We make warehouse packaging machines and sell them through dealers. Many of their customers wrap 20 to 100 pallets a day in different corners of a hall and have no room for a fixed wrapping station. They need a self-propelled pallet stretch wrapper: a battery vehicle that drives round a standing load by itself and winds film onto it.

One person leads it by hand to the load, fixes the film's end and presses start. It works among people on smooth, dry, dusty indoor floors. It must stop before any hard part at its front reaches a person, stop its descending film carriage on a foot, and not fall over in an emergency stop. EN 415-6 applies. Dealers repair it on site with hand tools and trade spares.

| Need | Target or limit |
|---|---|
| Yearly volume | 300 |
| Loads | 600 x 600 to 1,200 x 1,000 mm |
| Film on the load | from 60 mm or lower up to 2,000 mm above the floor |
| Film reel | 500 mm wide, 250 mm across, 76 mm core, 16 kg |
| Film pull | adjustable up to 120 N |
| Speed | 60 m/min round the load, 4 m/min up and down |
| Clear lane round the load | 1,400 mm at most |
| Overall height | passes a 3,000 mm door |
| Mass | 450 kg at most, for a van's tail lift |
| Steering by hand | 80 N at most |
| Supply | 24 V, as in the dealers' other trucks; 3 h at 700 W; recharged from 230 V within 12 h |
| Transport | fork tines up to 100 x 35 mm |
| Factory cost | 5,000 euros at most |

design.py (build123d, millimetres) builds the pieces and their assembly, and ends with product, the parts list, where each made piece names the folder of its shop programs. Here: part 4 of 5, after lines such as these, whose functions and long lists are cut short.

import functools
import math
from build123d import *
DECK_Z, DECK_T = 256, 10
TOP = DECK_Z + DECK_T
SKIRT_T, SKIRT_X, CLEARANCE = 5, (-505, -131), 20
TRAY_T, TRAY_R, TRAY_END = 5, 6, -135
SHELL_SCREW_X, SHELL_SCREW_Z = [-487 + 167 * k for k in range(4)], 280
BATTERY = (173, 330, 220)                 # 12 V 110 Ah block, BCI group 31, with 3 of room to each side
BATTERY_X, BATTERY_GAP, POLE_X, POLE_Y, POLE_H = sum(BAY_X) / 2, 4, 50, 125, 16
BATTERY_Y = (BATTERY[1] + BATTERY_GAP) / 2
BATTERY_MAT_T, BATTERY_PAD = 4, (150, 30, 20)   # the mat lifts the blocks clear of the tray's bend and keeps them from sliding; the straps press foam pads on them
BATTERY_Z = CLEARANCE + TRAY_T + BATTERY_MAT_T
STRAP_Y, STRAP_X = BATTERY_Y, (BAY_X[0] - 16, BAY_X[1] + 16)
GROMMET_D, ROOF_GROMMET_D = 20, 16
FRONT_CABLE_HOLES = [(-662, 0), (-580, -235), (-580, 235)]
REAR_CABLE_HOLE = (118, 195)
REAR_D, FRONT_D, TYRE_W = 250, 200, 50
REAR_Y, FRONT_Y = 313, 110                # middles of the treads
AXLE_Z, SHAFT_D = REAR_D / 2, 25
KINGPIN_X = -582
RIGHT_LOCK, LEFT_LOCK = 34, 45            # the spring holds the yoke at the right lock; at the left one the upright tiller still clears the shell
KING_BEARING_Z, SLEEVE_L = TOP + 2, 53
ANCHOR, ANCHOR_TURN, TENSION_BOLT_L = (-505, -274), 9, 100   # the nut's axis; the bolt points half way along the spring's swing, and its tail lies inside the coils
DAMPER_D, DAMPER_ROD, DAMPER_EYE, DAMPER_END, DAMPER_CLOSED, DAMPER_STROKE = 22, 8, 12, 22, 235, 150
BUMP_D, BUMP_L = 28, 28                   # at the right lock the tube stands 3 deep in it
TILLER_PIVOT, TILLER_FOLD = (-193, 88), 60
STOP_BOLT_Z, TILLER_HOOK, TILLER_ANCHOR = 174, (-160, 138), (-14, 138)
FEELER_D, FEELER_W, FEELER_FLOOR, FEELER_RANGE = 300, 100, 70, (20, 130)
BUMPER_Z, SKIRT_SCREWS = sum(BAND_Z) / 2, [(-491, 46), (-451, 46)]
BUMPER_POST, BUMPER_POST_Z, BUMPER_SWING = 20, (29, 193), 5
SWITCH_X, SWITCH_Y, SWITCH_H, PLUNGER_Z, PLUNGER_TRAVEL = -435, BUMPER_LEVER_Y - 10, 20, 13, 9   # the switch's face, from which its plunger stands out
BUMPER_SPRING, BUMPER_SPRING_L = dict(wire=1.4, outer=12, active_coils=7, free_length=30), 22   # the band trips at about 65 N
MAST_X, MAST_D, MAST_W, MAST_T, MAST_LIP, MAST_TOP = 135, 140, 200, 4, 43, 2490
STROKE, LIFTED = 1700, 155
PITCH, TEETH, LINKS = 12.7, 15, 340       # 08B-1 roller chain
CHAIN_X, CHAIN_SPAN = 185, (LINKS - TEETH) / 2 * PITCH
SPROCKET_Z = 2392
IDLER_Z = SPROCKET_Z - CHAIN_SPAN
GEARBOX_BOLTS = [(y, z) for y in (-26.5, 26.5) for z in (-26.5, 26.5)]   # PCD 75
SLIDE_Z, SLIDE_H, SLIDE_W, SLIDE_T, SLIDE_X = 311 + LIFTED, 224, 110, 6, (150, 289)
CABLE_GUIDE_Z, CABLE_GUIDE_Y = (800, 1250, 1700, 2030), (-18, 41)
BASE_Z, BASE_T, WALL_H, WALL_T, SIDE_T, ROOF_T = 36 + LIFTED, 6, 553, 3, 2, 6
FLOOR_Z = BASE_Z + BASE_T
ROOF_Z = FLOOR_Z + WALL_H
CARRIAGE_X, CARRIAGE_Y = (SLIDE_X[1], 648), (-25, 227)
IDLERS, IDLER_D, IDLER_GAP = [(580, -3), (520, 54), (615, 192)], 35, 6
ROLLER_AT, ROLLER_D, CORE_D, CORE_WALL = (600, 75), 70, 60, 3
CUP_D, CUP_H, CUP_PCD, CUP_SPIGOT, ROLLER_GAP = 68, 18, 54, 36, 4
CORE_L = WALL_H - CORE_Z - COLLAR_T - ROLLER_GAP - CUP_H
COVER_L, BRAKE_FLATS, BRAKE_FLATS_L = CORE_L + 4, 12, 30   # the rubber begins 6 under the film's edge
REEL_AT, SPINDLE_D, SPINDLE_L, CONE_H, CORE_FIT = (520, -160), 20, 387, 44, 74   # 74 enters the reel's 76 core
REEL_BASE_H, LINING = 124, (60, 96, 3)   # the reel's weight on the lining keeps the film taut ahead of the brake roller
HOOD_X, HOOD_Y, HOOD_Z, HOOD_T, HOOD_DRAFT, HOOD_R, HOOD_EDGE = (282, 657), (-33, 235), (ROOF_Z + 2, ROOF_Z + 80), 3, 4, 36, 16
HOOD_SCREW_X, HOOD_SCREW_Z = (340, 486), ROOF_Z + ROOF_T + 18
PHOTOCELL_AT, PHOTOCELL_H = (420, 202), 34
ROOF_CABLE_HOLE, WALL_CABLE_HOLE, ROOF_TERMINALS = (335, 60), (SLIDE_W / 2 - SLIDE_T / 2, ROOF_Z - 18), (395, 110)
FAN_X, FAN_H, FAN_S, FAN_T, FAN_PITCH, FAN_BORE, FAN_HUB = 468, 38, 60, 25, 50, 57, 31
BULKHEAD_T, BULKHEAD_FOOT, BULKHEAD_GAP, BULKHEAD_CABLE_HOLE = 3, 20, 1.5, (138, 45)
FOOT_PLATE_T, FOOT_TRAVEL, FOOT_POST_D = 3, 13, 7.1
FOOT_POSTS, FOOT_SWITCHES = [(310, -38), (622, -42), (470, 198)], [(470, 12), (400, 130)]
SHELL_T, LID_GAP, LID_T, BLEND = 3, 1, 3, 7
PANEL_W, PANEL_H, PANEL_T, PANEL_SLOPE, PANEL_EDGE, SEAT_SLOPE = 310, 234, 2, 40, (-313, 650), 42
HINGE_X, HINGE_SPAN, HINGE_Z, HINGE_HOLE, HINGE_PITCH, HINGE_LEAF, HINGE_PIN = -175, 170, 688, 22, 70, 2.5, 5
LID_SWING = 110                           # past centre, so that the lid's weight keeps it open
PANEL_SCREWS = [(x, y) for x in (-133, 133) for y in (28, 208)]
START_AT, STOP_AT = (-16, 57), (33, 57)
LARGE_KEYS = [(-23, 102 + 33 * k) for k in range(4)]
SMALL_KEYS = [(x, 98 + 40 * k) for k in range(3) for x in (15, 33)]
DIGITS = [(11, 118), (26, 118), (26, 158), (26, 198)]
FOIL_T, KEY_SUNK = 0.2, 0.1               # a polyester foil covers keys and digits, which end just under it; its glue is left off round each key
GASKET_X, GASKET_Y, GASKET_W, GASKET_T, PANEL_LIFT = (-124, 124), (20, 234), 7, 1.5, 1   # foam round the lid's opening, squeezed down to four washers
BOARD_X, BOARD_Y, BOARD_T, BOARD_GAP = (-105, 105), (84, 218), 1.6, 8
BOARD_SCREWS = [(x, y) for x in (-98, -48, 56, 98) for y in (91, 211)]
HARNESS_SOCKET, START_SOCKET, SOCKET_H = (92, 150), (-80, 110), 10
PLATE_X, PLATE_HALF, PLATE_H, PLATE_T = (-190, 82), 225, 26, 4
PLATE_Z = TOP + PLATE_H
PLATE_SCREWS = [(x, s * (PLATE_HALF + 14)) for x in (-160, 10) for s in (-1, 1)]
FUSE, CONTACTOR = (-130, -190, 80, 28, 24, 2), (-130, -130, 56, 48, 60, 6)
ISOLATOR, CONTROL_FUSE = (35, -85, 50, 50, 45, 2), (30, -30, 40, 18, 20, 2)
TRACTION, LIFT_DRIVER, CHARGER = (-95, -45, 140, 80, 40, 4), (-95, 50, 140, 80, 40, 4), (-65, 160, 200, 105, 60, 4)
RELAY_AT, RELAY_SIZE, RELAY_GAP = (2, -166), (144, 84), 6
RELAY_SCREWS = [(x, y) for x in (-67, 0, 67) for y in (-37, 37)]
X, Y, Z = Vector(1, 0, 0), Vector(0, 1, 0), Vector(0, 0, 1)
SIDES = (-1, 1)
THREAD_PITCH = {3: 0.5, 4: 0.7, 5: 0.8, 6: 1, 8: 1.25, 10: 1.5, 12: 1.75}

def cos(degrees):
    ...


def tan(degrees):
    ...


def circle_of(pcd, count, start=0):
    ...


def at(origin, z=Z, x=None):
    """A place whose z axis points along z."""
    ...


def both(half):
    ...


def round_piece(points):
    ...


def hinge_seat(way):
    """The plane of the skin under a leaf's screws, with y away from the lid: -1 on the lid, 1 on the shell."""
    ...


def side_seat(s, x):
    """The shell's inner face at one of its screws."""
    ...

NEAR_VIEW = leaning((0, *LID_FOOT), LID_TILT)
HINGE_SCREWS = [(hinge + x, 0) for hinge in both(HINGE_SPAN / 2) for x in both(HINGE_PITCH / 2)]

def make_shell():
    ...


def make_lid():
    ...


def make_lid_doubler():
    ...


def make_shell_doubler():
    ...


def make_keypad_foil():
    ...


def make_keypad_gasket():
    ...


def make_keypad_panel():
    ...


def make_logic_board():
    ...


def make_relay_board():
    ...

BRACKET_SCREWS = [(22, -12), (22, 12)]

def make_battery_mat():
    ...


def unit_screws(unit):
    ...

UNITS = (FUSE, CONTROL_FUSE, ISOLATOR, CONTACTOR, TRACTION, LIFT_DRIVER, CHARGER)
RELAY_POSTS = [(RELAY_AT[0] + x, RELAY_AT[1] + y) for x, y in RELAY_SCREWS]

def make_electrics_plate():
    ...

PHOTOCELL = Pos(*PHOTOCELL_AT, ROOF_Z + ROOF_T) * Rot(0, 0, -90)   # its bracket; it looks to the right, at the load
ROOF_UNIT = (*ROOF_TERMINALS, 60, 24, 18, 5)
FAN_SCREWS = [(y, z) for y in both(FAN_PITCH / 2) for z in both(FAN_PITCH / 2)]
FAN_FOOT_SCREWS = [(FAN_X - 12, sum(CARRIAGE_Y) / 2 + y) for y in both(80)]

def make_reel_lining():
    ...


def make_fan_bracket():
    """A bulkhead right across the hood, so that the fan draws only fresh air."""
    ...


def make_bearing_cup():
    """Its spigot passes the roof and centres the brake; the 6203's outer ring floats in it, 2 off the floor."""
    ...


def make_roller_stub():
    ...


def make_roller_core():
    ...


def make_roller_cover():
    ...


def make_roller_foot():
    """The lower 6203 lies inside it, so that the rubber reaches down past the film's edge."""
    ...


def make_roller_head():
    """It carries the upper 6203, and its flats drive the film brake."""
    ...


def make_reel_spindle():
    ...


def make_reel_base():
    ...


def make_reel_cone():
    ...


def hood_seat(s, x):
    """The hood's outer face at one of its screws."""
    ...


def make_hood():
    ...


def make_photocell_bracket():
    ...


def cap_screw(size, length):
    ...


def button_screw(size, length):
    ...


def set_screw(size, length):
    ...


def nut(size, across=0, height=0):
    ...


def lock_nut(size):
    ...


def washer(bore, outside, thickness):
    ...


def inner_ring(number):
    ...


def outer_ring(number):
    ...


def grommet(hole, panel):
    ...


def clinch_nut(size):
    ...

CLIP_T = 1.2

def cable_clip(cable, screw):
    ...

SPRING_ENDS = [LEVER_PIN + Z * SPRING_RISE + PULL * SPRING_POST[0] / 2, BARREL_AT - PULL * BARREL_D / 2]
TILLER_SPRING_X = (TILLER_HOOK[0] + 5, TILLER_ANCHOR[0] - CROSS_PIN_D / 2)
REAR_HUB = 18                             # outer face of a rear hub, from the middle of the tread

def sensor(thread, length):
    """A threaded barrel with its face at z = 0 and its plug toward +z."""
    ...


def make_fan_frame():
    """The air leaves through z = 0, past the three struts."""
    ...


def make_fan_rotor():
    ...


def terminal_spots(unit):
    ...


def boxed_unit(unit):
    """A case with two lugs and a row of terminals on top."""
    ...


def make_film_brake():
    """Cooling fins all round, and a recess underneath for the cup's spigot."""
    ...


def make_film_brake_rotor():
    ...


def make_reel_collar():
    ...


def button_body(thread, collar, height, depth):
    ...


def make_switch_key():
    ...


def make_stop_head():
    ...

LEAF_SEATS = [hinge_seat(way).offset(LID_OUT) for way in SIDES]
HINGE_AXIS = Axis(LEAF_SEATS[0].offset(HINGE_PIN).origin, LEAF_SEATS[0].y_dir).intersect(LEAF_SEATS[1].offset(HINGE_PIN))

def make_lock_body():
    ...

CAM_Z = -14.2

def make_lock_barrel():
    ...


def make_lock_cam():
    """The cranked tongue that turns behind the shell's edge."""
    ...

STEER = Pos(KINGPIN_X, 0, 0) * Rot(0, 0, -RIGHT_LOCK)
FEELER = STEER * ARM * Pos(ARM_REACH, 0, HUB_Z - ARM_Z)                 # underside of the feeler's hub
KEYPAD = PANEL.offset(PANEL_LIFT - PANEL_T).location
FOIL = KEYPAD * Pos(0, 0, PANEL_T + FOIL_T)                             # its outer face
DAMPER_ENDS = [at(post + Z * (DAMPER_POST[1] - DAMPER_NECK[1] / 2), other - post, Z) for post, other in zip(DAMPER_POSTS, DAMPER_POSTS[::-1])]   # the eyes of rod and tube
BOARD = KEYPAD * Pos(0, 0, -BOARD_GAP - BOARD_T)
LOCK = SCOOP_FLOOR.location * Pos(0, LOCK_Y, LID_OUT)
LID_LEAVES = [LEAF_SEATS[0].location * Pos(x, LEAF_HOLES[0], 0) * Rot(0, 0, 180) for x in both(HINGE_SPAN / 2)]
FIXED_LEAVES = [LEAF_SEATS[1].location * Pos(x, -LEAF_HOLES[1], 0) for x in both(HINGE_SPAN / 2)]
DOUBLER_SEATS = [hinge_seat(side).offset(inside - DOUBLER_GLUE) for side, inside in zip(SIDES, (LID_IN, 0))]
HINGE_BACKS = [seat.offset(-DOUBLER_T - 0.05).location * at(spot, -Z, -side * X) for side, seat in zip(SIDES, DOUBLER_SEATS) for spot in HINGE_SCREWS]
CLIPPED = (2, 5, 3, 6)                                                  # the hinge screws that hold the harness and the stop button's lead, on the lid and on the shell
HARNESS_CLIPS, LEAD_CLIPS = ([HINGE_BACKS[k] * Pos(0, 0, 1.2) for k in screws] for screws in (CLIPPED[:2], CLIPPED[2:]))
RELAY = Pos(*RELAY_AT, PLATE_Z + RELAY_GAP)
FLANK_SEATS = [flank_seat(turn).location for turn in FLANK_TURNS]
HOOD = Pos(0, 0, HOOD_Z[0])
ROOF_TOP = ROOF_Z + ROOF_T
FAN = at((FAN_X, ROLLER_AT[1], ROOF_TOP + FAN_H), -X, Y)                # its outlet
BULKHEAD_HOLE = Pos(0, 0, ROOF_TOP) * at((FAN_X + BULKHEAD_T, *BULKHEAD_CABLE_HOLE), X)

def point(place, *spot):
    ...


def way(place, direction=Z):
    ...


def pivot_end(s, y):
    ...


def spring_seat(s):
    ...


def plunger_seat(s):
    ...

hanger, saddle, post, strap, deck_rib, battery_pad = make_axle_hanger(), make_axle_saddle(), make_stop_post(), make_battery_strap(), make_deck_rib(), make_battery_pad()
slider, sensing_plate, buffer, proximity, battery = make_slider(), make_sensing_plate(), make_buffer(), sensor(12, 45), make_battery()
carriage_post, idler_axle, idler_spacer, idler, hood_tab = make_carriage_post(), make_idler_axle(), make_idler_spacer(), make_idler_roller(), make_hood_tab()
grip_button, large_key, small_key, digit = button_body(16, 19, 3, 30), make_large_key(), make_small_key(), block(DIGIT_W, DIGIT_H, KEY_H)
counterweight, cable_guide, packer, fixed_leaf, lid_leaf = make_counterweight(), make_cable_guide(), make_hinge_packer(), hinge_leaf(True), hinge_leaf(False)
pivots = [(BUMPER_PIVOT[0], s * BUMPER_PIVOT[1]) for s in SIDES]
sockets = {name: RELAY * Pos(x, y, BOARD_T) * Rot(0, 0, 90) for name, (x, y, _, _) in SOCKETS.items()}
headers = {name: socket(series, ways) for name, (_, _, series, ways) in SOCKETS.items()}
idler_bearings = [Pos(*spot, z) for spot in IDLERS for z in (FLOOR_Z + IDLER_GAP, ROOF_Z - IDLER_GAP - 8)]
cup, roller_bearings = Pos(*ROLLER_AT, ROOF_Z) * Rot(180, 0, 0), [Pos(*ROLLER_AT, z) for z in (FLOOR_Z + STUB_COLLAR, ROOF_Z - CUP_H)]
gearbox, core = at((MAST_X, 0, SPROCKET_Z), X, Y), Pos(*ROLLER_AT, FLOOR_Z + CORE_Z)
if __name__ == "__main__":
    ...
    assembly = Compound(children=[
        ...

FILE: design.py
        *[Pos(*spot, z) * idler_spacer for spot in IDLERS for z in (FLOOR_Z + 0.05, ROOF_Z - IDLER_GAP + 0.05)],  # Idler spacer
        *[Pos(*spot, FLOOR_Z + IDLER_GAP) * idler for spot in IDLERS],  # Idler roller
        *[place * outer_ring(6001) for place in idler_bearings],  # Idler outer ring
        *[place * inner_ring(6001) for place in idler_bearings],  # Idler inner ring
        cup * make_bearing_cup(),  # Bearing cup-1
        Pos(*ROLLER_AT, FLOOR_Z) * make_roller_stub(),  # Roller stub-1
        at((*ROLLER_AT, BASE_Z), -Z) * button_screw(8, 16),  # Stub screw-1
        *[cup * Pos(*spot, CUP_H - 5.5) * cap_screw(5, 25) for spot in circle_of(CUP_PCD, 3)],  # Brake screw
        *[place * outer_ring(6203) for place in roller_bearings],  # Roller outer ring
        *[place * inner_ring(6203) for place in roller_bearings],  # Roller inner ring
        core * make_roller_core(),  # Roller core-1
        core * Pos(0, 0, (CORE_L - COVER_L) / 2) * make_roller_cover(),  # Roller cover-1
        core * Rot(180, 0, 0) * make_roller_foot(),  # Roller foot-1
        core * Pos(0, 0, CORE_L) * make_roller_head(),  # Roller head-1
        Pos(*ROLLER_AT, ROOF_TOP) * make_film_brake(),  # Film brake-1
        Pos(*ROLLER_AT, ROOF_TOP) * make_film_brake_rotor(),  # Film brake rotor-1
        Pos(FAN_X, 0, ROOF_TOP) * make_fan_bracket(),  # Fan bracket-1
        *[Pos(*spot, ROOF_TOP + BULKHEAD_T) * cap_screw(4, 8) for spot in FAN_FOOT_SCREWS],  # Fan bracket screw
        FAN * make_fan_frame(),  # Fan-1
        FAN * make_fan_rotor(),  # Fan rotor-1
        *[FAN * at((*spot, -BULKHEAD_T), -Z) * button_screw(4, 16) for spot in FAN_SCREWS],  # Fan screw
        *[FAN * Pos(*spot, 4) * lock_nut(4) for spot in FAN_SCREWS],  # Fan nut
        Pos(*REEL_AT, FLOOR_Z) * make_reel_spindle(),  # Reel spindle-1
        at((*REEL_AT, BASE_Z), -Z) * button_screw(10, 25),  # Spindle screw-1
        Pos(*REEL_AT, FLOOR_Z) * make_reel_lining(),  # Reel lining-1
        Pos(*REEL_AT, FLOOR_Z + LINING[2]) * make_reel_base(),  # Reel base-1
        Pos(*REEL_AT, FLOOR_Z + LINING[2] + REEL_BASE_H + 0.3) * make_reel_collar(),  # Reel collar-1
        at((REEL_AT[0] + SPINDLE_D / 2 + 8, REEL_AT[1], FLOOR_Z + LINING[2] + REEL_BASE_H + 7.3), X) * set_screw(6, 8),  # Collar set screw-1
        Pos(*REEL_AT, FLOOR_Z + SPINDLE_L) * make_reel_cone(),  # Reel cone-1
        Pos(*REEL_AT, FLOOR_Z + SPINDLE_L + CONE_H + 0.4) * washer(6.4, 18, 1.6),  # Cone washer-1
        Pos(*REEL_AT, FLOOR_Z + SPINDLE_L + CONE_H + 2) * button_screw(6, 12),  # Cone screw-1
        HOOD * make_hood(),  # Hood-1
        *[Pos(x, HOOD_Y[s > 0] - s * (HOOD_T / cos(HOOD_DRAFT) + (ROOF_TOP - HOOD_Z[0]) * tan(HOOD_DRAFT)), ROOF_TOP) * Rot(0, 0, 90 + 90 * s) * hood_tab for s in SIDES for x in HOOD_SCREW_X],  # Hood tab
        *[HOOD * hood_seat(s, x).location * washer(5, 10, 1) for s in SIDES for x in HOOD_SCREW_X],  # Hood washer
        *[HOOD * hood_seat(s, x).offset(0.85).location * button_screw(5, 10) for s in SIDES for x in HOOD_SCREW_X],  # Hood screw
        *[HOOD * hood_seat(s, x).offset(-HOOD_T - 3).location * Rot(180, 0, 0) * clinch_nut(5) for s in SIDES for x in HOOD_SCREW_X],  # Hood nut
        PHOTOCELL * make_photocell_bracket(),  # Photocell bracket-1
        *[PHOTOCELL * Pos(*spot, 3) * cap_screw(4, 8) for spot in BRACKET_SCREWS],  # Photocell bracket screw
        PHOTOCELL * at((-24, 0, PHOTOCELL_H), X) * sensor(18, 55),  # Photocell-1
        *[PHOTOCELL * at((x, 0, PHOTOCELL_H), X) * nut(18, 24, 4) for x in (-4, 3)],  # Photocell nut
        Pos(*ROOF_TERMINALS, ROOF_TOP) * boxed_unit(ROOF_UNIT),  # Carriage terminals-1
        *[Pos(*spot, ROOF_TOP + 3) * cap_screw(4, 8) for spot in unit_screws(ROOF_UNIT)],  # Carriage terminal screw
        Pos(*ROOF_CABLE_HOLE, ROOF_TOP) * grommet(ROOF_GROMMET_D, ROOF_T),  # Roof grommet-1
        *[place * grommet(12, WALL_T) for place in (at((CARRIAGE_X[0] + WALL_T, *WALL_CABLE_HOLE), X), BULKHEAD_HOLE)],  # Wall grommet

        Pos(0, 0, CLEARANCE + TRAY_T) * make_battery_mat(),  # Battery mat-1
        *[Pos(BATTERY_X, s * BATTERY_Y, BATTERY_Z) * battery for s in SIDES],  # Battery
        *[Pos(BATTERY_X, y, TOP - BATTERY_PAD[2]) * battery_pad for y in both(STRAP_Y)],  # Battery pad
        *[Pos(0, y, TOP) * strap for y in both(STRAP_Y)],  # Battery strap
        *[Pos(x, y, TOP + 3) * cap_screw(6, 12) for y in both(STRAP_Y) for x in STRAP_X],  # Strap screw
        *[Pos(*spot, TOP) * grommet(GROMMET_D, DECK_T) for spot in (*FRONT_CABLE_HOLES, REAR_CABLE_HOLE)],  # Deck grommet
        Pos(0, 0, TOP) * make_electrics_plate(),  # Electrics plate-1
        *[Pos(*spot, TOP + PLATE_T) * cap_screw(6, 12) for spot in PLATE_SCREWS],  # Plate screw
        Pos(*FUSE[:2], PLATE_Z) * boxed_unit(FUSE),  # Main fuse-1
        Pos(*ISOLATOR[:2], PLATE_Z) * boxed_unit(ISOLATOR),  # Isolator-1
        Pos(*CONTROL_FUSE[:2], PLATE_Z) * boxed_unit(CONTROL_FUSE),  # Control fuse-1
        Pos(*CONTACTOR[:2], PLATE_Z) * boxed_unit(CONTACTOR),  # Contactor-1
        *[Pos(*spot, PLATE_Z - PLATE_T) * washer(3, 4.2, PLATE_T + RELAY_GAP) for spot in RELAY_POSTS],  # Relay standoff
        RELAY * make_relay_board(),  # Relay board-1
        *[RELAY * Pos(*spot, BOARD_T) * button_screw(3, 6) for spot in RELAY_SCREWS],  # Relay board screw
        sockets["supply"] * headers["supply"],  # Supply socket-1
        *[place * headers["charger"] for place in (BOARD * at(START_SOCKET, -Z, X), sockets["charger"])],  # Two-way socket
        *[sockets[name] * headers[name] for name in ("corner", "bottom", "top")],  # Three-way socket
        *[sockets[name] * headers[name] for name in ("left bumper", "right bumper")],  # Four-way socket
        sockets["lift"] * headers["lift"],  # Five-way socket-1
        sockets["traction"] * headers["traction"],  # Six-way socket-1
        sockets["carriage"] * headers["carriage"],  # Seven-way socket-1
        sockets["buttons"] * headers["buttons"],  # Button socket-1
        sockets["key"] * headers["key"],  # Three-way VH socket-1
        sockets["lamp"] * headers["lamp"],  # Two-way PH socket-1
        sockets["grip"] * headers["grip"],  # Six-way PH socket-1
        sockets["parking"] * headers["parking"],  # Two-way Micro-Fit socket-1
        sockets["contactor"] * headers["contactor"],  # Four-way Micro-Fit socket-1
        Pos(*TRACTION[:2], PLATE_Z) * boxed_unit(TRACTION),  # Traction driver-1
        Pos(*LIFT_DRIVER[:2], PLATE_Z) * boxed_unit(LIFT_DRIVER),  # Lift driver-1
        Pos(*CHARGER[:2], PLATE_Z) * boxed_unit(CHARGER),  # Charger-1
        *[Pos(*spot, PLATE_Z + 3) * cap_screw(4, 8) for unit in UNITS for spot in unit_screws(unit)],  # Unit screw

        Pos(0, 0, 0) * make_shell(),  # Shell-1
        *[side_seat(s, x).offset(SHELL_T).location * button_screw(5, 10) for s in SIDES for x in SHELL_SCREW_X],  # Shell screw
        FLANK_SEATS[0] * button_body(22, 29, 8, 45),  # Key switch-1
        FLANK_SEATS[0] * Pos(0, 0, 8) * make_switch_key(),  # Switch key-1
        FLANK_SEATS[1] * button_body(22, 29, 14, 40),  # Mains inlet-1
        *[place * Pos(0, 0, -SHELL_T - 6.1) * washer(22, 29, 6) for place in FLANK_SEATS],  # Flank nut
        NEAR_VIEW.location * make_lid(),  # Lid-1
        DOUBLER_SEATS[0].location * make_lid_doubler(),  # Lid doubler-1
        DOUBLER_SEATS[1].location * make_shell_doubler(),  # Shell doubler-1
        *[hinge_seat(1).offset(SHELL_T).location * Pos(x, 0, 0) * packer for x in both(HINGE_SPAN / 2)],  # Hinge packer
        *[place * fixed_leaf for place in FIXED_LEAVES],  # Hinge fixed leaf
        *[place * lid_leaf for place in LID_LEAVES],  # Hinge lid leaf
        *[LEAF_SEATS[0].offset(HINGE_LEAF).location * Pos(spot) * button_screw(5, 20) for spot in HINGE_SCREWS],  # Hinge screw
        *[LEAF_SEATS[1].offset(HINGE_LEAF).location * Pos(spot) * button_screw(5, 25) for spot in HINGE_SCREWS],  # Packer screw
        *[place * washer(5.3, 15, 1.2) for place in HINGE_BACKS],  # Hinge washer
        *[place * cable_clip(10, 5) for place in HARNESS_CLIPS],  # Harness clip
        *[place * cable_clip(6, 5) for place in LEAD_CLIPS],  # Lead clip
        *[place * Pos(0, 0, 1.2 + CLIP_T * (k in CLIPPED)) * lock_nut(5) for k, place in enumerate(HINGE_BACKS)],  # Hinge nut
        LOCK * make_lock_body(),  # Lock body-1
        LOCK * make_lock_barrel(),  # Lock barrel-1
        LOCK * make_lock_cam(),  # Lock cam-1
        LOCK * Pos(0, 0, CAM_Z - 3) * washer(4.3, 12, 1),  # Cam washer-1
        LOCK * at((0, 0, CAM_Z - 3), -Z) * button_screw(4, 6),  # Cam screw-1
        LOCK * Pos(0, 0, -LID_T - 3) * nut(19, 22, 3),  # Lock nut-1
        KEYPAD * make_keypad_panel(),  # Keypad panel-1
        FOIL * Pos(0, 0, -FOIL_T) * make_keypad_foil(),  # Keypad foil-1
        KEYPAD * Pos(0, 0, -GASKET_T) * make_keypad_gasket(),  # Keypad gasket-1
        *[KEYPAD * Pos(*spot, -PANEL_LIFT) * washer(4.3, 12, PANEL_LIFT) for spot in PANEL_SCREWS],  # Panel washer
        *[FOIL * Pos(spot) * button_screw(4, 12) for spot in PANEL_SCREWS],  # Panel screw
        *[KEYPAD * at((*spot, -PANEL_LIFT - LID_T), -Z) * lock_nut(4) for spot in PANEL_SCREWS],  # Panel nut
        *[KEYPAD * at((*spot, PANEL_T), -Z) * washer(3, 4.2, BOARD_GAP + PANEL_T) for spot in BOARD_SCREWS],  # Standoff
        BOARD * make_logic_board(),  # Logic board-1
        *[BOARD * at(spot, -Z) * button_screw(3, 6) for spot in BOARD_SCREWS],  # Board screw
        *[BOARD * Pos(*spot, BOARD_T) * large_key for spot in LARGE_KEYS],  # Large key
        *[BOARD * Pos(*spot, BOARD_T) * small_key for spot in SMALL_KEYS],  # Small key
        *[BOARD * Pos(*spot, BOARD_T) * digit for spot in DIGITS],  # Display digit
        *[place * headers["lid"] for place in (BOARD * at(HARNESS_SOCKET, -Z, X), sockets["lid"])],  # Harness socket
        FOIL * Pos(START_AT) * button_body(22, 29, 8, 42),  # Start button-1
        FOIL * Pos(*START_AT, 8) * round_piece([(0, 0), (23, 0), (23, 3, 1), (0, 3)]),  # Start cap-1
        FOIL * Pos(STOP_AT) * button_body(22, 44, 8, 47),  # Stop button-1
        FOIL * Pos(*STOP_AT, 8) * make_stop_head(),  # Stop head-1
        *[KEYPAD * Pos(*spot, -6) * washer(22, 29, 6) for spot in (START_AT, STOP_AT)],  # Button nut
    ])

    # ------------------------------------------------------------ pieces

    GREY, BLACK, ZINC = "#b4b1ba paint", "#22242c paint", "zinc steel"
    S235, S355, ALUMINIUM = "mild steel S235", "structural steel S355", "aluminium 6061-T6"

    def made(material, finish, *names):
        return {name: {"folder": name.lower().replace(" ", "_"), "material": material, "finish": finish} for name in names}

    def standard(what, *names):
        return {name: {"bought": what, "finish": "steel" if what.startswith("BEARING") else ZINC} for name in names}

    def unit(what, material, finish, grams, *threads, **more):
        return {"bought": what, "material": material, "finish": finish, "grams": grams, **({"threads": list(threads)} if threads else {}), **more}

    def thread(male, size, start, end, pitch=0):
        return {"male": male, "d": size, "pitch": pitch or THREAD_PITCH[size], "from": start, "to": end}

    def unit_nut(what, size, pitch, height, grams, material="brass", finish="nickel"):
        return unit(what, material, finish, grams, thread(False, size, (0, 0, 0), (0, 0, height), pitch))

    AXLE = "differential drive axle, gearbox 1:30, PM motor 24 V 400 W 3000 rpm, spring brake 8 N m 25 W set to 6"
    GEARMOTOR = "worm gear motor 24 V 250 W 2100 rpm, gearbox size 40, 1:80, self-locking"
    REAR_WHEEL, FRONT_WHEEL, FEELER_WHEEL = "drive wheel 250 x 50, rubber tyre, bore 25 keyed", "wheel 200 x 50, rubber tyre, 6004 seats", "pneumatic wheel 4.00-4, 300 x 100, 6004 seats"
    SWITCH, FOOT_SWITCH = "plunger limit switch, 10 mm stroke, 2 NC, positive opening, 24 V 3 A", "plunger limit switch M12 x 1, 15 mm stroke, 2 NC, positive opening, 24 V 3 A"
    FILM_BRAKE, COOLING_FAN = "magnetic powder brake 24 V 20 W, 5 N m, finned, for 150 W of slip in forced air", "axial fan 60 x 60 x 25, 24 V 2 W, 38 m3/h"
    DAMPER = f"hydraulic damper with eyes {DAMPER_ROD}/{DAMPER_D}, stroke {DAMPER_STROKE}, length {DAMPER_CLOSED + DAMPER_STROKE}, 300 N at 0.1 m/s inward, free outward"
    HINGE, CAM_LOCK = "torque hinge 100 x 64 with a stop at 110 degrees, stainless, 4 N m", "cam lock 19 x 14, quarter turn"
    START, STOP, KEY_SWITCH = "push button 22 mm, green, 2 NO, 24 V", "emergency stop 22 mm with yellow collar, 40 mm mushroom, 2 NC, 24 V 6 A", "key switch 22 mm, maintained, 1 NO, 24 V 6 A"
    pieces = {
        **made(S235, GREY, "Front deck", "Rear deck", "Skirt", "Fork pocket", "Battery tray", "Shell rail", "Axle hanger", "Deck rib", "Bumper lug", "Counterweight",
               "Yoke top", "Yoke side", "Yoke front", "Tiller bracket", "Cross pin", "Arm seat", "Seat rib", "Tiller", "Tiller boss", "Tiller lug", "Stop pad", "Grip head", "Grip collar", "Grip loop",
               "Feeler arm", "Feeler block", "Mast", "Mast foot", "Mast head", "Cap floor", "Guard lug", "Cable guide", "Cable arm"),
        **made(S355, GREY, "Kingpin", "Front axle", "Stop post", "Tiller heel"),
        **made(S355, ZINC, "Chain anchor"),
        **made(S235, ZINC, "Axle saddle", "Battery strap", "Electrics plate", "Corner sensor bracket", "Photocell bracket", "Left switch bracket", "Right switch bracket", "Band clamp",
               "Bumper post", "Bumper lever", "Cable tab", "Kingpin housing", "Kingpin sleeve", "Steering lever", "Spring post", "Spring bracket", "Barrel nut", "Damper post",
               "Wheel spacer", "Arm sleeve", "Slide plate", "Slide cheek", "Sensing plate", "Roller core", "Roller foot", "Roller head"),
        **made("stainless steel 304", "stainless steel", "Slider shim"),
        **made("steel C45", ZINC, "Tiller pin", "Roller stub", "Idler stud", "Idler axle", "Reel spindle"),
        **made("steel C45", "blackened steel", "Feeler pin"),
        **made(S235, "#3c3b46 paint", "Mast cap", "Cap top"),
        **made(S235, BLACK, "Carriage base", "Carriage wall", "Carriage side"),
        **made("aluminium 5052-H32", BLACK, "Carriage roof", "Hood tab", "Side lug", "Foot plate"),
        **made(ALUMINIUM, BLACK, "Carriage post"),
        **made(ALUMINIUM, "aluminium", "Idler roller", "Idler spacer", "Bearing cup", "Chain keeper"),
        **made("aluminium 5052-H32", "aluminium", "Fan bracket"),
        **made("aluminium 5052-H32", "#a3a8bc paint", "Keypad panel"),
        **made("aluminium 5052-H32", GREY, "Chain guard"),
        **made("acetal (POM)", "black plastic", "Reel base", "Reel cone"),
        **made(ALUMINIUM, "black anodised aluminium", "Feeler cap"),
        **made("acetal (POM)", "white plastic", "Slider"),
        **made("PA12", "black plastic", "Grip cap"),
        **made("PP", "black plastic", "Bumper band"),
        **made("rubber NR", "#a3a84c plastic", "Roller cover"),
        **made("rubber NR", "black rubber", "Battery mat"),
        **made("foam", "black rubber", "Battery pad", "Keypad gasket"),
        **made("PET", "clear", "Keypad foil"),
        **made("cork", "#6b5236 plastic", "Reel lining"),
        **made("ABS", "#e0101e plastic", "Shell"),
        **made("ABS", "#68686f plastic", "Lid", "Hinge packer", "Lid doubler", "Shell doubler"),
        **made("ABS", "black plastic", "Hood"),
        **made("spring steel", "steel", "Steering spring", "Tiller spring", "Bumper spring"),
        **made("FR4", "green plastic", "Logic board", "Relay board"),

        # Screws in tapped metal, and plain nuts, are set with medium thread locker.
        **standard("ISO4762 M4x8", "Unit screw", "Carriage terminal screw", "Photocell bracket screw", "Fan bracket screw"), **standard("ISO4762 M4x25", "Switch screw"),
        **standard("ISO4762 M5x12", "Corner bracket screw"), **standard("ISO4762 M5x25", "Brake screw"),
        **standard("ISO4762 M6x10", "Carriage screw"), **standard("ISO4762 M6x12", "Gearbox screw", "Strap screw", "Plate screw", "Mast head screw"), **standard("ISO4762 M6x16", "Slider screw"),
        **standard("ISO4762 M8x12", "Top stop screw"), **standard("ISO4762 M8x16", "Hub screw"), **standard("ISO4762 M8x20", "Housing screw", "Spring bracket screw"), **standard("ISO4762 M8x35", "Damper screw"),
        **standard("ISO4762 M8x50", "Feeler cap screw"), **standard("ISO4762 M8x70", "Draw bolt"), **standard("ISO4762 M10x70", "Spring screw"),
        **standard("ISO7380 M3x6", "Board screw", "Relay board screw"), **standard("ISO7380 M4x6", "Cam screw"), **standard("ISO7380 M4x8", "Chain end screw"),
        **standard("ISO7380 M4x12", "Panel screw", "Foot screw"), **standard("ISO7380 M4x16", "Fan screw"),
        **standard("ISO7380 M5x10", "Shell screw", "Hood screw", "Cap screw", "Side screw"), **standard("ISO7380 M5x20", "Hinge screw", "Keeper screw"), **standard("ISO7380 M5x25", "Packer screw"),
        **standard("ISO7380 M6x10", "Guard screw", "Skirt screw"), **standard("ISO7380 M6x12", "Pivot screw", "Idler end screw", "Cone screw"), **standard("ISO7380 M6x16", "Axle screw"), **standard("ISO7380 M6x25", "Band screw"),
        **standard("ISO7380 M6x50", "Bumper screw"), **standard("ISO7380 M8x16", "Stub screw"), **standard("ISO7380 M8x20", "Rear hub screw", "Post screw"), **standard("ISO7380 M10x25", "Spindle screw"), **standard("TAPPING 3.5x13", "Grip cap screw"),
        **standard("ISO4017 M8x35", "Stop bolt"), **standard("ISO4017 M8x40", "Arm bolt"), **standard("ISO4017 M10x20", "Kingpin bolt", "Mast bolt", "Idler stud bolt"),
        **standard("ISO4017 M10x25", "Feeler clamp screw"), **standard("ISO4017 M10x30", "Saddle bolt"), **standard("ISO4017 M12x30", "Counterweight bolt"), **standard(f"ISO4017 M12x{TENSION_BOLT_L}", "Tension bolt"),
        **standard("ISO4026 M6x8", "Collar set screw"), **standard("ISO4026 M6x12", "Sprocket set screw"),
        **standard("ISO2338 8x16", "Slide dowel"), **standard("ISO2338 8x24", "Bumper stop"), **standard("ISO2338 10x20", "Bumper pin"),
        **standard("ISO10511 M4", "Panel nut", "Fan nut"), **standard("ISO7040 M5", "Hinge nut"), **standard("ISO7040 M6", "Bumper nut"),
        **standard("ISO4032 M8", "Stop nut", "Top stop nut"), **standard("ISO4032 M10", "Eye nut"), **standard("ISO4035 M12", "Tension lock nut"),
        **standard("ISO7089 M8", "Arm washer"), **standard("STANDOFF M3x10", "Standoff", "Relay standoff"), **standard("STANDOFF M4x22", "Foot post"), **standard("CLINCH M5", "Cap nut", "Hood nut"),
        **standard("BEARING 6205", "Kingpin outer ring", "Kingpin inner ring"), **standard("BEARING 6004", "Hub outer ring", "Hub inner ring"), **standard("BEARING 6001", "Idler outer ring", "Idler inner ring"),
        **standard("BEARING 6203", "Roller outer ring", "Roller inner ring", "Sprocket outer ring", "Sprocket inner ring"),
        **dict.fromkeys(("Pivot washer", "Cone washer", "Slider washer", "Bumper washer"), unit("large washer ISO7093 M6, 18 x 1.6", "steel", ZINC, 3)),
        **dict.fromkeys(("Kingpin washer", "Idler stud washer", "Spring washer"), unit("large washer ISO7093 M10, 30 x 2.5", "steel", ZINC, 12)),
        **dict.fromkeys(("Hub washer", "Damper washer"), unit("large washer ISO7093 M8, 24 x 2", "steel", ZINC, 6)),
        "Hinge washer": unit("large washer ISO7093 M5, 15 x 1.2", "steel", ZINC, 1.5),
        "Energy chain end": unit("end bracket of an energy chain 15 x 20, bend radius 28", "pa6", "black plastic", 5),
        "Harness clip": unit("P-clip for a 10 mm cable, M5", "pa6", "black plastic", 1),
        "Lead clip": unit("P-clip for a 6 mm cable, M5", "pa6", "black plastic", 0.7),
        "Damper tube": unit(DAMPER, "steel", "black paint", 290), "Damper rod": unit(DAMPER, "steel", "chrome", 120),
        "Damper buffer": unit(f"slit bump stop for an {DAMPER_ROD} mm rod, {BUMP_D} x {BUMP_L}, 70 Shore A", "rubber NR", "black rubber", 18),
        "Hood washer": unit("sealing washer M5, 10 x 1, EPDM", "rubber EPDM", "black rubber", 0.1),
        "Idler end washer": unit("penny washer M6, 22 x 1.6", "steel", ZINC, 4),
        "Rear hub washer": unit("shaft end washer M8, 36 x 3", "steel", ZINC, 22),
        "Wheel key": unit("parallel key DIN6885 A 8 x 7 x 32", "steel C45", "bright steel", 13),
        "Sprocket key": unit("parallel key DIN6885 A 6 x 6 x 20", "steel C45", "bright steel", 5),

        "Tiller bush": unit("flanged plain bush 12 x 14 x 12, flange 20, plastic", "pa6", "dark grey plastic", 1),
        "Bumper bush": unit("flanged plain bush 10 x 12 x 7, flange 18, plastic", "pa6", "dark grey plastic", 0.5),
        "Lifting eye": unit("eye bolt DIN580 M10, 230 kg", "forged steel C15E", ZINC, 93, thread(True, 10, (0, 0, -17), (0, 0, 0))),
        "Buffer": unit("rubber buffer 40 x 35, one M8 stud", "rubber", "black rubber", 60, thread(True, 8, (0, 0, -10), (0, 0, 0))),
        "Reel collar": unit("shaft collar DIN705 A 20", "steel", ZINC, 50, thread(False, 6, (16, 0, 7), (10, 0, 7))),
        "Deck grommet": unit("rubber grommet 20 x 15, 10 mm panel", "rubber", "black rubber", 4, flexible=True),
        "Mast grommet": unit("rubber grommet 25 x 20, 4 mm panel", "rubber", "black rubber", 3, flexible=True),
        "Roof grommet": unit("rubber grommet 16 x 11, 6 mm panel", "rubber", "black rubber", 2, flexible=True),
        "Wall grommet": unit("rubber grommet 12 x 7, 3 mm panel", "rubber", "black rubber", 1, flexible=True),
        "Yoke grommet": unit("rubber grommet 12 x 7, 8 mm panel", "rubber", "black rubber", 2, flexible=True),
        "Tiller grommet": unit("rubber grommet 10 x 5, 2 mm panel", "rubber", "black rubber", 1, flexible=True),

        "Axle case": unit(AXLE, "aluminium", "aluminium", 9500),
        "Traction motor": unit(AXLE, "steel", "black paint", 6000),
        "Parking brake": unit(AXLE, "steel", ZINC, 1700),
        "Half shaft": unit(AXLE, "steel", "steel", 1600, thread(False, 8, (0, 0, REAR_Y + REAR_HUB - 0.5), (0, 0, REAR_Y + REAR_HUB - 22.5))),
        "Rear wheel": unit(REAR_WHEEL, "cast iron", "#101014 paint", 3600), "Rear tyre": unit(REAR_WHEEL, "rubber", "black rubber", 950),
        "Front wheel": unit(FRONT_WHEEL, "aluminium", "#101014 paint", 950), "Front tyre": unit(FRONT_WHEEL, "rubber", "black rubber", 730),
        "Feeler rim": unit(FEELER_WHEEL, "steel", "#c4c4d0 paint", 750), "Feeler tyre": unit(FEELER_WHEEL, "rubber", "black rubber", 1300),
        "Lift gearbox": unit(GEARMOTOR, "aluminium", "aluminium", 2300, *(thread(False, 6, (*spot, 0), (*spot, -12)) for spot in GEARBOX_BOLTS)),
        "Lift motor": unit(GEARMOTOR, "steel", "black paint", 3000),
        "Lift shaft": unit(GEARMOTOR, "steel", "steel", 390),
        "Drive sprocket": unit("hub sprocket 08B-1, 15 teeth, finished bore 20 with keyway and one set screw", "steel C45", "steel", 341, thread(False, 6, (0, 22.5, -16), (0, 10, -16))),
        "Idler sprocket": unit("idler sprocket 08B-1, 15 teeth, 6203 seat", "steel C45", "steel", 85),
        "Chain": unit(f"roller chain 08B-1, simplex, {LINKS} pitches", "steel", "grey steel", 3000),
        "Film brake": unit(FILM_BRAKE, "steel", "grey paint", 1800, *(thread(False, 5, (*spot, 0), (*spot, 10)) for spot in circle_of(CUP_PCD, 3))),
        "Film brake rotor": unit(FILM_BRAKE, "steel", "steel", 150),
        "Fan": unit(COOLING_FAN, "pbt", "black plastic", 38), "Fan rotor": unit(COOLING_FAN, "pbt", "dark grey plastic", 26),
        "Bumper switch": unit(SWITCH, "pbt", "black plastic", 40), "Switch plunger": unit(SWITCH, "steel", "steel", 5),
        "Proximity sensor": unit("inductive sensor M12 x 1, 24 V PNP, 4 mm, with plug", "brass", "nickel", 30, thread(True, 12, (0, 0, 0), (0, 0, 45), 1)),
        "Corner sensor": unit("analogue inductive sensor M12 x 1, 24 V, 0 to 6 mm, 0 to 10 V, with plug", "brass", "nickel", 30, thread(True, 12, (0, 0, 0), (0, 0, 45), 1)),
        **dict.fromkeys(("Sensor nut", "Foot switch nut"), unit_nut("sensor nut M12 x 1", 12, 1, 4, 4)),
        "Photocell": unit("diffuse photocell M18 x 1, 24 V PNP, 1 m, with plug", "pbt", "black plastic", 40, thread(True, 18, (0, 0, 0), (0, 0, 55), 1)),
        "Photocell nut": unit_nut("sensor nut M18 x 1", 18, 1, 4, 7),
        "Foot switch": unit(FOOT_SWITCH, "zinc", "nickel", 45, thread(True, 12, (0, 0, 0), (0, 0, 16), 1)), "Foot plunger": unit(FOOT_SWITCH, "steel", "steel", 7),
        "Warning lamp": unit("flashing LED dome lamp 56 mm, red, 24 V 2 W", "pc", "#a01020 plastic", 60, thread(True, 16, (0, 0, -12), (0, 0, 0), 1)),
        "Lamp nut": unit_nut("panel nut M16 x 1", 16, 1, 3, 3),
        "Drive button": unit("push button 16 mm, hold to run, 3 NO, 24 V", "pa6", "black plastic", 12, thread(True, 16, (0, 0, -14), (0, 0, 0), 1)),
        "Drive button nut": unit_nut("panel nut M16 x 1", 16, 1, 3, 3),
        "Battery": unit("sealed gel lead-acid traction battery 12 V 110 Ah, group 31, with handles", "abs", "dark grey plastic", 35000),
        "Main fuse": unit("strip fuse 60 A in its holder, 48 V", "pa6", "black plastic", 90),
        "Control fuse": unit("blade fuse 3 A in a holder with studs, 58 V", "pa6", "black plastic", 25),
        "Isolator": unit("battery isolator switch 100 A, 48 V", "pa6", "red plastic", 140),
        "Contactor": unit("DC contactor 80 A, coil 24 V 7 W, with an NC mirror contact", "pa6", "black plastic", 380),
        "Key switch": unit(KEY_SWITCH, "pa6", "black plastic", 50, thread(True, 22, (0, 0, -14), (0, 0, 0), 1.5)), "Switch key": unit(KEY_SWITCH, "brass", "nickel", 6),
        "Mains inlet": unit("round mains inlet 22 mm with cap, two poles, 250 V 6 A", "pa6", "black plastic", 25, thread(True, 22, (0, 0, -14), (0, 0, 0), 1.5)),
        "Carriage terminals": unit("plug-in terminal strip, 5 keyed plugs, 24 V 10 A", "pa6", "green plastic", 45),
        "Traction driver": unit("PWM motor controller 24 V 70 A peak set to 31, four quadrants, with enable input and 1.5 A brake output", "aluminium", "dark grey plastic", 600),
        "Lift driver": unit("PWM motor controller 24 V 30 A peak, four quadrants, with enable and down-limit inputs", "aluminium", "dark grey plastic", 550),
        "Charger": unit("battery charger 230 V to 24 V 12 A, class II, with mains fuse, 20 A output fuse and drive inhibit contact", "aluminium", "aluminium", 1600),
        "Hinge fixed leaf": unit(HINGE, "stainless steel 304", "stainless steel", 110), "Hinge lid leaf": unit(HINGE, "stainless steel 304", "stainless steel", 70),
        "Lock body": unit(CAM_LOCK, "zinc", "chrome", 20, thread(True, 19, (0, 0, -14), (0, 0, 0), 1)), "Lock barrel": unit(CAM_LOCK, "zinc", "chrome", 15, thread(False, 4, (0, 0, CAM_Z - 1.8), (0, 0, CAM_Z + 6.2))),
        "Lock cam": unit("cranked lock cam 36 x 14, square 7", "steel", ZINC, 10),
        **dict.fromkeys(("Cam washer", "Foot washer", "Panel washer"), unit("large washer ISO7093 M4, 12 x 1", "steel", ZINC, 1)),
        "Lock nut": unit_nut("panel nut M19 x 1", 19, 1, 3, 4),
        "Start button": unit(START, "pa6", "grey plastic", 35, thread(True, 22, (0, 0, -14), (0, 0, 0), 1.5)), "Start cap": unit(START, "pa6", "#128070 plastic", 2),
        "Stop button": unit(STOP, "pa6", "yellow plastic", 45, thread(True, 22, (0, 0, -14), (0, 0, 0), 1.5)), "Stop head": unit(STOP, "pa6", "red plastic", 14),
        **dict.fromkeys(("Button nut", "Flank nut"), unit_nut("fixing ring M22 x 1.5", 22, 1.5, 6, 4, "pa6", "grey plastic")),
        "Large key": unit("tact switch 12 x 12 with square cap", "pbt", "white plastic", 3),
        "Small key": unit("tact switch 6 x 6 with round cap", "pbt", "white plastic", 1),
        "Display digit": unit("seven-segment LED display, red, common cathode", "pbt", "#500c18 plastic", 2),
        **{name: unit(f"keyed header with plug, {ways} ways, 2.5 mm, 3 A", "pa6", "white plastic", 0.3 * ways)
           for name, ways in (("Harness socket", 20), ("Button socket", 8), ("Seven-way socket", 7), ("Six-way socket", 6), ("Five-way socket", 5),
                              ("Four-way socket", 4), ("Three-way socket", 3), ("Two-way socket", 2))},
        **{name: unit(f"latching header with plug, {ways} ways, 3.96 mm, 10 A, for wires to 1.25 mm2", "pa6", "white plastic", 0.75 * ways)
           for name, ways in (("Supply socket", 2), ("Three-way VH socket", 3))},
        **{name: unit(f"keyed header with plug, {ways} ways, 2 mm, 2 A", "pa6", "white plastic", 0.15 * ways)
           for name, ways in (("Two-way PH socket", 2), ("Six-way PH socket", 6))},
        **{name: unit(f"latching header with plug, {ways} ways, 3 mm, 5 A, for wires to 0.75 mm2", "pa6", "black plastic", 0.6 * ways)
           for name, ways in (("Two-way Micro-Fit socket", 2), ("Four-way Micro-Fit socket", 4))},
    }

    # ------------------------------------------------------------ bodies and joins

    def one(*names):
        return [f"{name}-1" for name in names]

    def nth(k, *names):
        return [f"{name}-{k}" for name in names]

    def some(name, last, first=1):
        return [f"{name}-{k}" for k in range(first, last + 1)]

    def pair(name, k):
        """The kth two copies."""
        return some(name, 2 * k, 2 * k - 1)

    def joined(kind, base, *others):
        return [[other, base, kind] for other in others]

    SIDE_NAMES = ((1, -1, "left"), (2, 1, "right"))
    KEYS = [*some("Large key", 4), *some("Small key", 6), *some("Display digit", 4), *one("Harness socket", "Two-way socket")]
    RELAY_SOCKETS = [*nth(2, "Harness socket", "Two-way socket"), *one("Supply socket", "Button socket", "Seven-way socket", "Six-way socket", "Five-way socket"),
                     *some("Four-way socket", 2), *some("Three-way socket", 3),
                     *one("Three-way VH socket", "Two-way PH socket", "Six-way PH socket", "Two-way Micro-Fit socket", "Four-way Micro-Fit socket")]
    bodies = {
        "chassis": one("Battery tray"),
        **{f"{side} rear wheel": nth(k, "Half shaft", "Wheel key", "Rear wheel", "Rear tyre", "Rear hub washer", "Rear hub screw") for k, _, side in SIDE_NAMES},
        "yoke": [*one("Kingpin", "Steering lever", "Kingpin washer", "Kingpin bolt", "Spring post", "Spring washer", "Spring screw", "Damper post", "Damper washer", "Damper screw",
                      "Yoke top", "Yoke front", "Yoke grommet", "Tiller bracket", "Cross pin", "Front axle", "Arm seat", "Tiller pin", "Tiller spring",
                      "Stop bolt", "Stop nut", "Feeler arm", "Feeler block", "Feeler clamp screw"), *some("Hub inner ring", 4), *some("Arm sleeve", 3), *some("Arm washer", 3), *some("Arm bolt", 3),
                 *(copy for name in ("Kingpin inner ring", "Kingpin sleeve", "Yoke side", "Seat rib", "Wheel spacer", "Hub washer", "Hub screw", "Pivot washer", "Pivot screw") for copy in some(name, 2))],
        "damper tube": one("Damper tube"),
        "damper rod": one("Damper rod", "Damper buffer"),
        **{f"{side} front wheel": [*nth(k, "Front wheel", "Front tyre"), *pair("Hub outer ring", k)] for k, _, side in SIDE_NAMES},
        "tiller": [*one("Tiller", "Tiller boss", "Tiller lug", "Stop pad", "Tiller grommet", "Grip head", "Grip collar", "Grip cap"),
                   *(copy for name in ("Tiller bush", "Tiller heel", "Grip loop", "Drive button", "Drive button nut", "Grip cap screw") for copy in some(name, 2))],
        "feeler pin": [*one("Feeler pin", "Feeler cap", "Feeler cap screw"), *pair("Hub inner ring", 3), *nth(3, "Wheel spacer", "Hub washer", "Hub screw")],
        "feeler wheel": [*one("Feeler rim", "Feeler tyre"), *pair("Hub outer ring", 3)],
        **{f"{side} bumper post": [*nth(k, "Bumper post", "Bumper lever", "Band clamp"), *pair("Bumper pin", k), *some("Band screw", 4 * k, 4 * k - 3)] for k, _, side in SIDE_NAMES},
        **{f"{side} plunger": nth(k, "Switch plunger") for k, _, side in SIDE_NAMES},
        "drive sprocket": one("Lift shaft", "Sprocket key", "Drive sprocket", "Sprocket set screw"),
        "idler sprocket": one("Idler sprocket", "Sprocket outer ring"),
        "carriage": [*one("Slide plate", "Chain anchor", "Chain keeper", "Cable tab", "Carriage base", "Carriage wall", "Carriage side", "Carriage roof", "Side lug", "Side screw", "Film brake", "Fan", "Fan bracket",
                          "Bearing cup", "Roller stub", "Stub screw", "Roller inner ring", "Reel spindle", "Spindle screw", "Reel lining",
                          "Reel collar", "Collar set screw", "Cone washer", "Cone screw", "Hood", "Photocell bracket", "Photocell", "Carriage terminals", "Roof grommet"),
                     *(copy for name in ("Slide cheek", "Slide dowel", "Sensing plate", "Keeper screw", "Wall grommet", "Foot switch", "Foot switch nut", "Fan bracket screw",
                                         "Photocell nut", "Photocell bracket screw", "Carriage terminal screw") for copy in some(name, 2)),
                     *(copy for name in ("Carriage post", "Idler axle", "Brake screw") for copy in some(name, 3)),
                     *(copy for name in ("Slider", "Slider shim", "Carriage screw", "Fan screw", "Fan nut", "Hood tab", "Hood washer", "Hood screw", "Hood nut") for copy in some(name, 4)),
                     *(copy for name in ("Post screw", "Axle screw", "Idler spacer", "Idler inner ring") for copy in some(name, 6)),
                     *some("Slider washer", 8), *some("Slider screw", 8), *nth(2, "Roller outer ring", "Energy chain end"), *pair("Chain end screw", 2)],
        "foot plate": ["Foot plate-1", *(copy for name in ("Foot post", "Foot washer", "Foot screw") for copy in some(name, 3))],
        **{f"foot plunger {k}": nth(k, "Foot plunger") for k in (1, 2)},
        "brake roller": [*one("Roller core", "Roller cover", "Roller foot", "Roller head", "Film brake rotor", "Roller outer ring"), "Roller inner ring-2"],
        "fan": one("Fan rotor"),
        **{f"idler {k}": [f"Idler roller-{k}", *pair("Idler outer ring", k)] for k in (1, 2, 3)},
        "reel base": one("Reel base"),
        "reel cone": one("Reel cone"),
        "lid": [*one("Lid", "Lid doubler", "Harness clip", "Lead clip", "Lock body", "Lock nut", "Keypad panel", "Keypad foil", "Keypad gasket", "Logic board", "Start button", "Start cap", "Stop button", "Stop head"), *KEYS,
                *some("Hinge lid leaf", 2), *some("Hinge screw", 4), *some("Hinge washer", 4), *some("Hinge nut", 4), *some("Button nut", 2),
                *some("Panel washer", 4), *some("Panel screw", 4), *some("Panel nut", 4), *some("Standoff", 8), *some("Board screw", 8)],
        "lock": one("Lock barrel", "Lock cam", "Cam washer", "Cam screw"),
    }
    joins = [
        *joined("weld", "Battery tray-1", *some("Skirt", 2), *some("Fork pocket", 2), *some("Deck rib", 2)),
        *joined("weld", "Fork pocket-2", *some("Deck rib", 2)), *([f"Bumper lug-{k}", f"Skirt-{k}", "weld"] for k in (1, 2)),
        *joined("weld", "Front deck-1", "Fork pocket-1", *some("Skirt", 2), *some("Shell rail", 2), *some("Stop post", 2)),
        *joined("weld", "Rear deck-1", "Fork pocket-2", *some("Skirt", 2), *some("Shell rail", 2), *some("Axle hanger", 2), *some("Deck rib", 2)),
        *(join for side in some("Yoke side", 2) for join in joined("weld", side, *one("Yoke top", "Yoke front", "Tiller bracket", "Front axle", "Cross pin"))),
        ["Kingpin-1", "Yoke top-1", "weld"],
        *joined("weld", "Yoke side-2", "Arm seat-1", *some("Seat rib", 2)), *joined("weld", "Arm seat-1", *some("Seat rib", 2)),
        *joined("weld", "Tiller-1", *one("Tiller boss", "Tiller lug", "Stop pad", "Grip collar"), *some("Grip loop", 2), *some("Tiller heel", 2)),
        *joined("weld", "Grip head-1", "Grip collar-1", *some("Grip loop", 2)),
        *joined("press", "Tiller boss-1", *some("Tiller bush", 2)),
        *joined("weld", "Feeler arm-1", "Feeler block-1"),
        *([f"Bumper lever-{k}", f"Bumper post-{k}", "weld"] for k in (1, 2)),
        *(join for k in (1, 2) for join in (*joined("press", f"Bumper post-{k}", *pair("Bumper pin", k)), [f"Bumper bush-{2 * k}", f"Bumper lug-{k}", "press"])),
        *joined("weld", "Mast-1", *one("Mast foot", "Cable arm"), *some("Cable guide", len(CABLE_GUIDE_Z))), ["Guard lug-1", "Mast foot-1", "weld"],
        *joined("weld", "Mast cap-1", "Cap top-1"),
        *joined("press", "Cap floor-1", *pair("Cap nut", 1)), *joined("press", "Cap top-1", *pair("Cap nut", 2)),
        *(join for k, _, side in SIDE_NAMES for join in joined("press", f"{side.capitalize()} switch bracket-1", f"Bumper bush-{2 * k - 1}", f"Bumper stop-{k}")),
        *([f"Hood nut-{k}", f"Hood tab-{k}", "press"] for k in range(1, 5)),
        *joined("weld", "Slide cheek-1", "Slide plate-1", *some("Sensing plate", 2)),
        *joined("weld", "Slide cheek-2", "Slide plate-1", "Chain anchor-1", "Cable tab-1"), *joined("press", "Slide plate-1", *some("Slide dowel", 2)),
        *joined("weld", "Carriage base-1", *one("Carriage wall", "Carriage side")),
        *joined("weld", "Carriage wall-1", "Carriage side-1"),
        *joined("weld", "Carriage roof-1", "Side lug-1", *some("Hood tab", 4)),
        *joined("press", "Roller core-1", *one("Roller foot", "Roller head")), *joined("press", "Foot plate-1", *some("Foot post", 3)),
        *joined("glue", "Roller cover-1", *one("Roller core", "Roller foot", "Roller head")), *joined("glue", "Carriage base-1", "Reel lining-1"),
        *joined("press", "Idler sprocket-1", "Sprocket outer ring-1"),
        *(join for k, hub in enumerate(("Front wheel-1", "Front wheel-2", "Feeler rim-1"), 1) for join in joined("press", hub, *pair("Hub outer ring", k))),
        *(join for k in (1, 2, 3) for join in joined("press", f"Idler roller-{k}", *pair("Idler outer ring", k))),
        *joined("press", "Kingpin housing-1", *some("Kingpin outer ring", 2)),
        ["Roller outer ring-1", "Roller foot-1", "press"], ["Roller inner ring-2", "Roller head-1", "press"],
        *joined("glue", "Keypad panel-1", *one("Keypad foil", "Keypad gasket")), ["Damper buffer-1", "Damper rod-1", "press"],
        ["Lid doubler-1", "Lid-1", "glue"], ["Shell doubler-1", "Shell-1", "glue"],
        *joined("press", "Keypad panel-1", *some("Standoff", 8)), *joined("press", "Electrics plate-1", *some("Relay standoff", 6)),
        *joined("glue", "Battery tray-1", "Battery mat-1"), *([battery, "Battery mat-1", "rests"] for battery in some("Battery", 2)),
        *([f"Battery pad-{k}", f"Battery strap-{k}", "glue"] for k in (1, 2)),
        *joined("solder", "Logic board-1", *KEYS), *joined("solder", "Relay board-1", *RELAY_SOCKETS),
    ]

    # ------------------------------------------------------------ joints

    def xyz(vector):
        return [round(value, 4) for value in Vector(vector)]

    def joint(name, kind, on, moves, place, **more):
        return {"name": name, "type": kind, "on": on, "moves": moves, "at": xyz(place.position), "axis": xyz(way(place)), **more}

    def spins(body, on, place):
        return joint(body, "hinge", on, body, place)

    FEELER_TRAVEL = [height - FEELER_FLOOR for height in FEELER_RANGE]
    TILLER_AXIS = pivot_end(-1, 0)
    joints = [
        *(spins(f"{side} rear wheel", "chassis", at((0, s * REAR_Y, AXLE_Z), -Y)) for _, s, side in SIDE_NAMES),
        joint("steering", "hinge", "chassis", "yoke", Pos(KINGPIN_X, 0, KING_BEARING_Z), range=[0, RIGHT_LOCK + LEFT_LOCK]),
        spins("damper tube", "chassis", Pos(DAMPER_ENDS[1].position)),
        joint("damper rod", "slide", "damper tube", "damper rod", DAMPER_ENDS[1]),
        *(spins(f"{side} front wheel", "yoke", STEER * at((0, s * FRONT_Y, FRONT_D / 2), -Y)) for _, s, side in SIDE_NAMES),
        joint("tiller", "hinge", "yoke", "tiller", TILLER_AXIS, range=[0, TILLER_FOLD]),
        joint("feeler height", "slide", "yoke", "feeler pin", FEELER, range=FEELER_TRAVEL, holds_by=["Feeler clamp screw-1", "Feeler pin-1"]),
        spins("feeler wheel", "feeler pin", FEELER),
        *(joint(f"{side} bumper post", "hinge", "chassis", f"{side} bumper post", at((*pivots[k - 1], BUMPER_Z), -s * Z), range=[0, BUMPER_SWING], flexes="Bumper band-1") for k, s, side in SIDE_NAMES),
        *(joint(f"{side} plunger", "slide", "chassis", f"{side} plunger", plunger_seat(s), range=[0, PLUNGER_TRAVEL]) for _, s, side in SIDE_NAMES),
        joint("lift", "slide", "chassis", "carriage", Pos(MAST_X + MAST_D / 2, 0, SLIDE_Z), range=[-LIFTED, STROKE - LIFTED]),
        spins("drive sprocket", "chassis", at((CHAIN_X, 0, SPROCKET_Z), X)),
        spins("idler sprocket", "chassis", at((CHAIN_X, 0, IDLER_Z), X)),
        joint("foot plate", "slide", "carriage", "foot plate", Pos(*FOOT_POSTS[0], BASE_Z), range=[0, FOOT_TRAVEL], holds_by="load"),   # it also tilts on its posts
        *(joint(f"foot plunger {k}", "slide", "carriage", f"foot plunger {k}", Pos(*spot, BASE_Z), range=[0, FOOT_TRAVEL]) for k, spot in enumerate(FOOT_SWITCHES, 1)),
        spins("brake roller", "carriage", Pos(*ROLLER_AT, FLOOR_Z)),
        spins("fan", "carriage", FAN),
        *(spins(f"idler {k}", "carriage", Pos(*spot, FLOOR_Z)) for k, spot in enumerate(IDLERS, 1)),
        spins("reel base", "carriage", Pos(*REEL_AT, FLOOR_Z)),
        spins("reel cone", "carriage", Pos(*REEL_AT, FLOOR_Z + SPINDLE_L)),
        joint("lid", "hinge", "chassis", "lid", at(Vector(HINGE_AXIS), -X), range=[0, LID_SWING], after={"lock": 90, "tiller": TILLER_FOLD}, holds_by=one("Hinge lid leaf", "Hinge fixed leaf")),
        joint("lock", "hinge", "lid", "lock", LOCK, range=[0, 90], holds_by=["Lock barrel-1", "Lock body-1"]),
    ]
    loops = [{"between": ["damper rod", "yoke"], "at": xyz(DAMPER_ENDS[0].position), "axis": xyz(Z)}]
    stops = [
        {"joint": "steering", "at": 0, "between": ["Damper buffer-1", "Damper tube-1"]},
        {"joint": "steering", "at": RIGHT_LOCK + LEFT_LOCK, "between": ["Yoke top-1", "Stop post-2"]},
        {"joint": "tiller", "at": 0, "between": ["Stop pad-1", "Stop bolt-1"]},
        {"joint": "tiller", "at": TILLER_FOLD, "between": ["Tiller heel-1", "Yoke top-1"]},
        {"joint": "feeler height", "at": FEELER_TRAVEL[0], "between": ["Feeler cap-1", "Feeler arm-1"]},
        {"joint": "feeler height", "at": FEELER_TRAVEL[1], "between": ["Feeler pin-1", "Feeler arm-1"]},
        *({"joint": f"{side} bumper post", "at": angle, "between": [f"Bumper lever-{k}", stop]}
          for k, _, side in SIDE_NAMES for angle, stop in ((0, f"{side.capitalize()} switch bracket-1"), (BUMPER_SWING, f"Bumper stop-{k}"))),
        {"joint": "foot plate", "at": 0, "between": ["Foot washer-1", "Carriage base-1"]},
        {"joint": "foot plate", "at": FOOT_TRAVEL, "between": ["Foot plate-1", "Carriage base-1"]},
        {"joint": "lift", "at": -LIFTED, "between": ["Slide cheek-1", "Buffer-1"]},
        {"joint": "lift", "at": STROKE - LIFTED, "between": ["Slider-2", "Top stop nut-1"]},
        {"joint": "lid", "at": 0, "between": ["Lid-1", "Shell-1"]},
        {"joint": "lid", "at": LID_SWING, "between": ["Hinge lid leaf-1", "Hinge fixed leaf-1"]},
    ]
    CHAIN_RATIO = 360 / (TEETH * PITCH)       # degrees of sprocket to a mm of lift
    couples = [
        {"follows": "drive sprocket", "drive": "lift", "ratio": CHAIN_RATIO, "between": ["Drive sprocket-1", "Chain anchor-1"], "belt": "Chain-1"},
        {"follows": "idler sprocket", "drive": "drive sprocket", "between": ["Idler sprocket-1", "Drive sprocket-1"], "belt": "Chain-1"},
    ]
    followers = [*({"joint": f"{side} plunger", "between": nth(k, "Switch plunger", "Bumper lever"), "toward": -1} for k, _, side in SIDE_NAMES),
                 *({"joint": f"foot plunger {k}", "between": [f"Foot plunger-{k}", "Foot plate-1"], "toward": -1} for k in (1, 2))]
    springs = [
        {"copy": "Steering spring-1", "from": ["yoke", xyz(SPRING_ENDS[0])], "to": ["chassis", xyz(SPRING_ENDS[1])]},
        {"copy": "Tiller spring-1", "from": ["tiller", xyz(point(STEER, TILLER_SPRING_X[0], 0, TILLER_HOOK[1]))], "to": ["yoke", xyz(point(STEER, TILLER_SPRING_X[1], 0, TILLER_HOOK[1]))]},
        *({"copy": f"Bumper spring-{k}", "from": ["chassis", xyz(point(spring_seat(s), 0, 0, BUMPER_SPRING_L))], "to": [f"{side} bumper post", xyz(point(spring_seat(s)))]} for k, s, side in SIDE_NAMES),
    ]

    # ------------------------------------------------------------ cables

    def run(body, place, *steps):
        """Points with their directions, given in that place's frame."""
        return [[body, xyz(point(place, *spot)), xyz(way(place, Vector(direction).normalized()))] for spot, direction in steps]

    def fixed(*steps):
        return run("chassis", Pos(), *steps)

    def cable(diameter, colour, *runs):
        return {"d": diameter, "finish": f"{colour} rubber", "through": [step for steps in runs for step in steps]}

    def terminal(unit, k, z=PLATE_Z):
        return Vector(*unit[:2], z + unit[4] + 6) + Vector(*terminal_spots(unit)[k])

    def pole(battery, end):
        return Vector(BATTERY_X + POLE_X, battery * BATTERY_Y + end * POLE_Y, BATTERY_Z + BATTERY[2] + POLE_H)
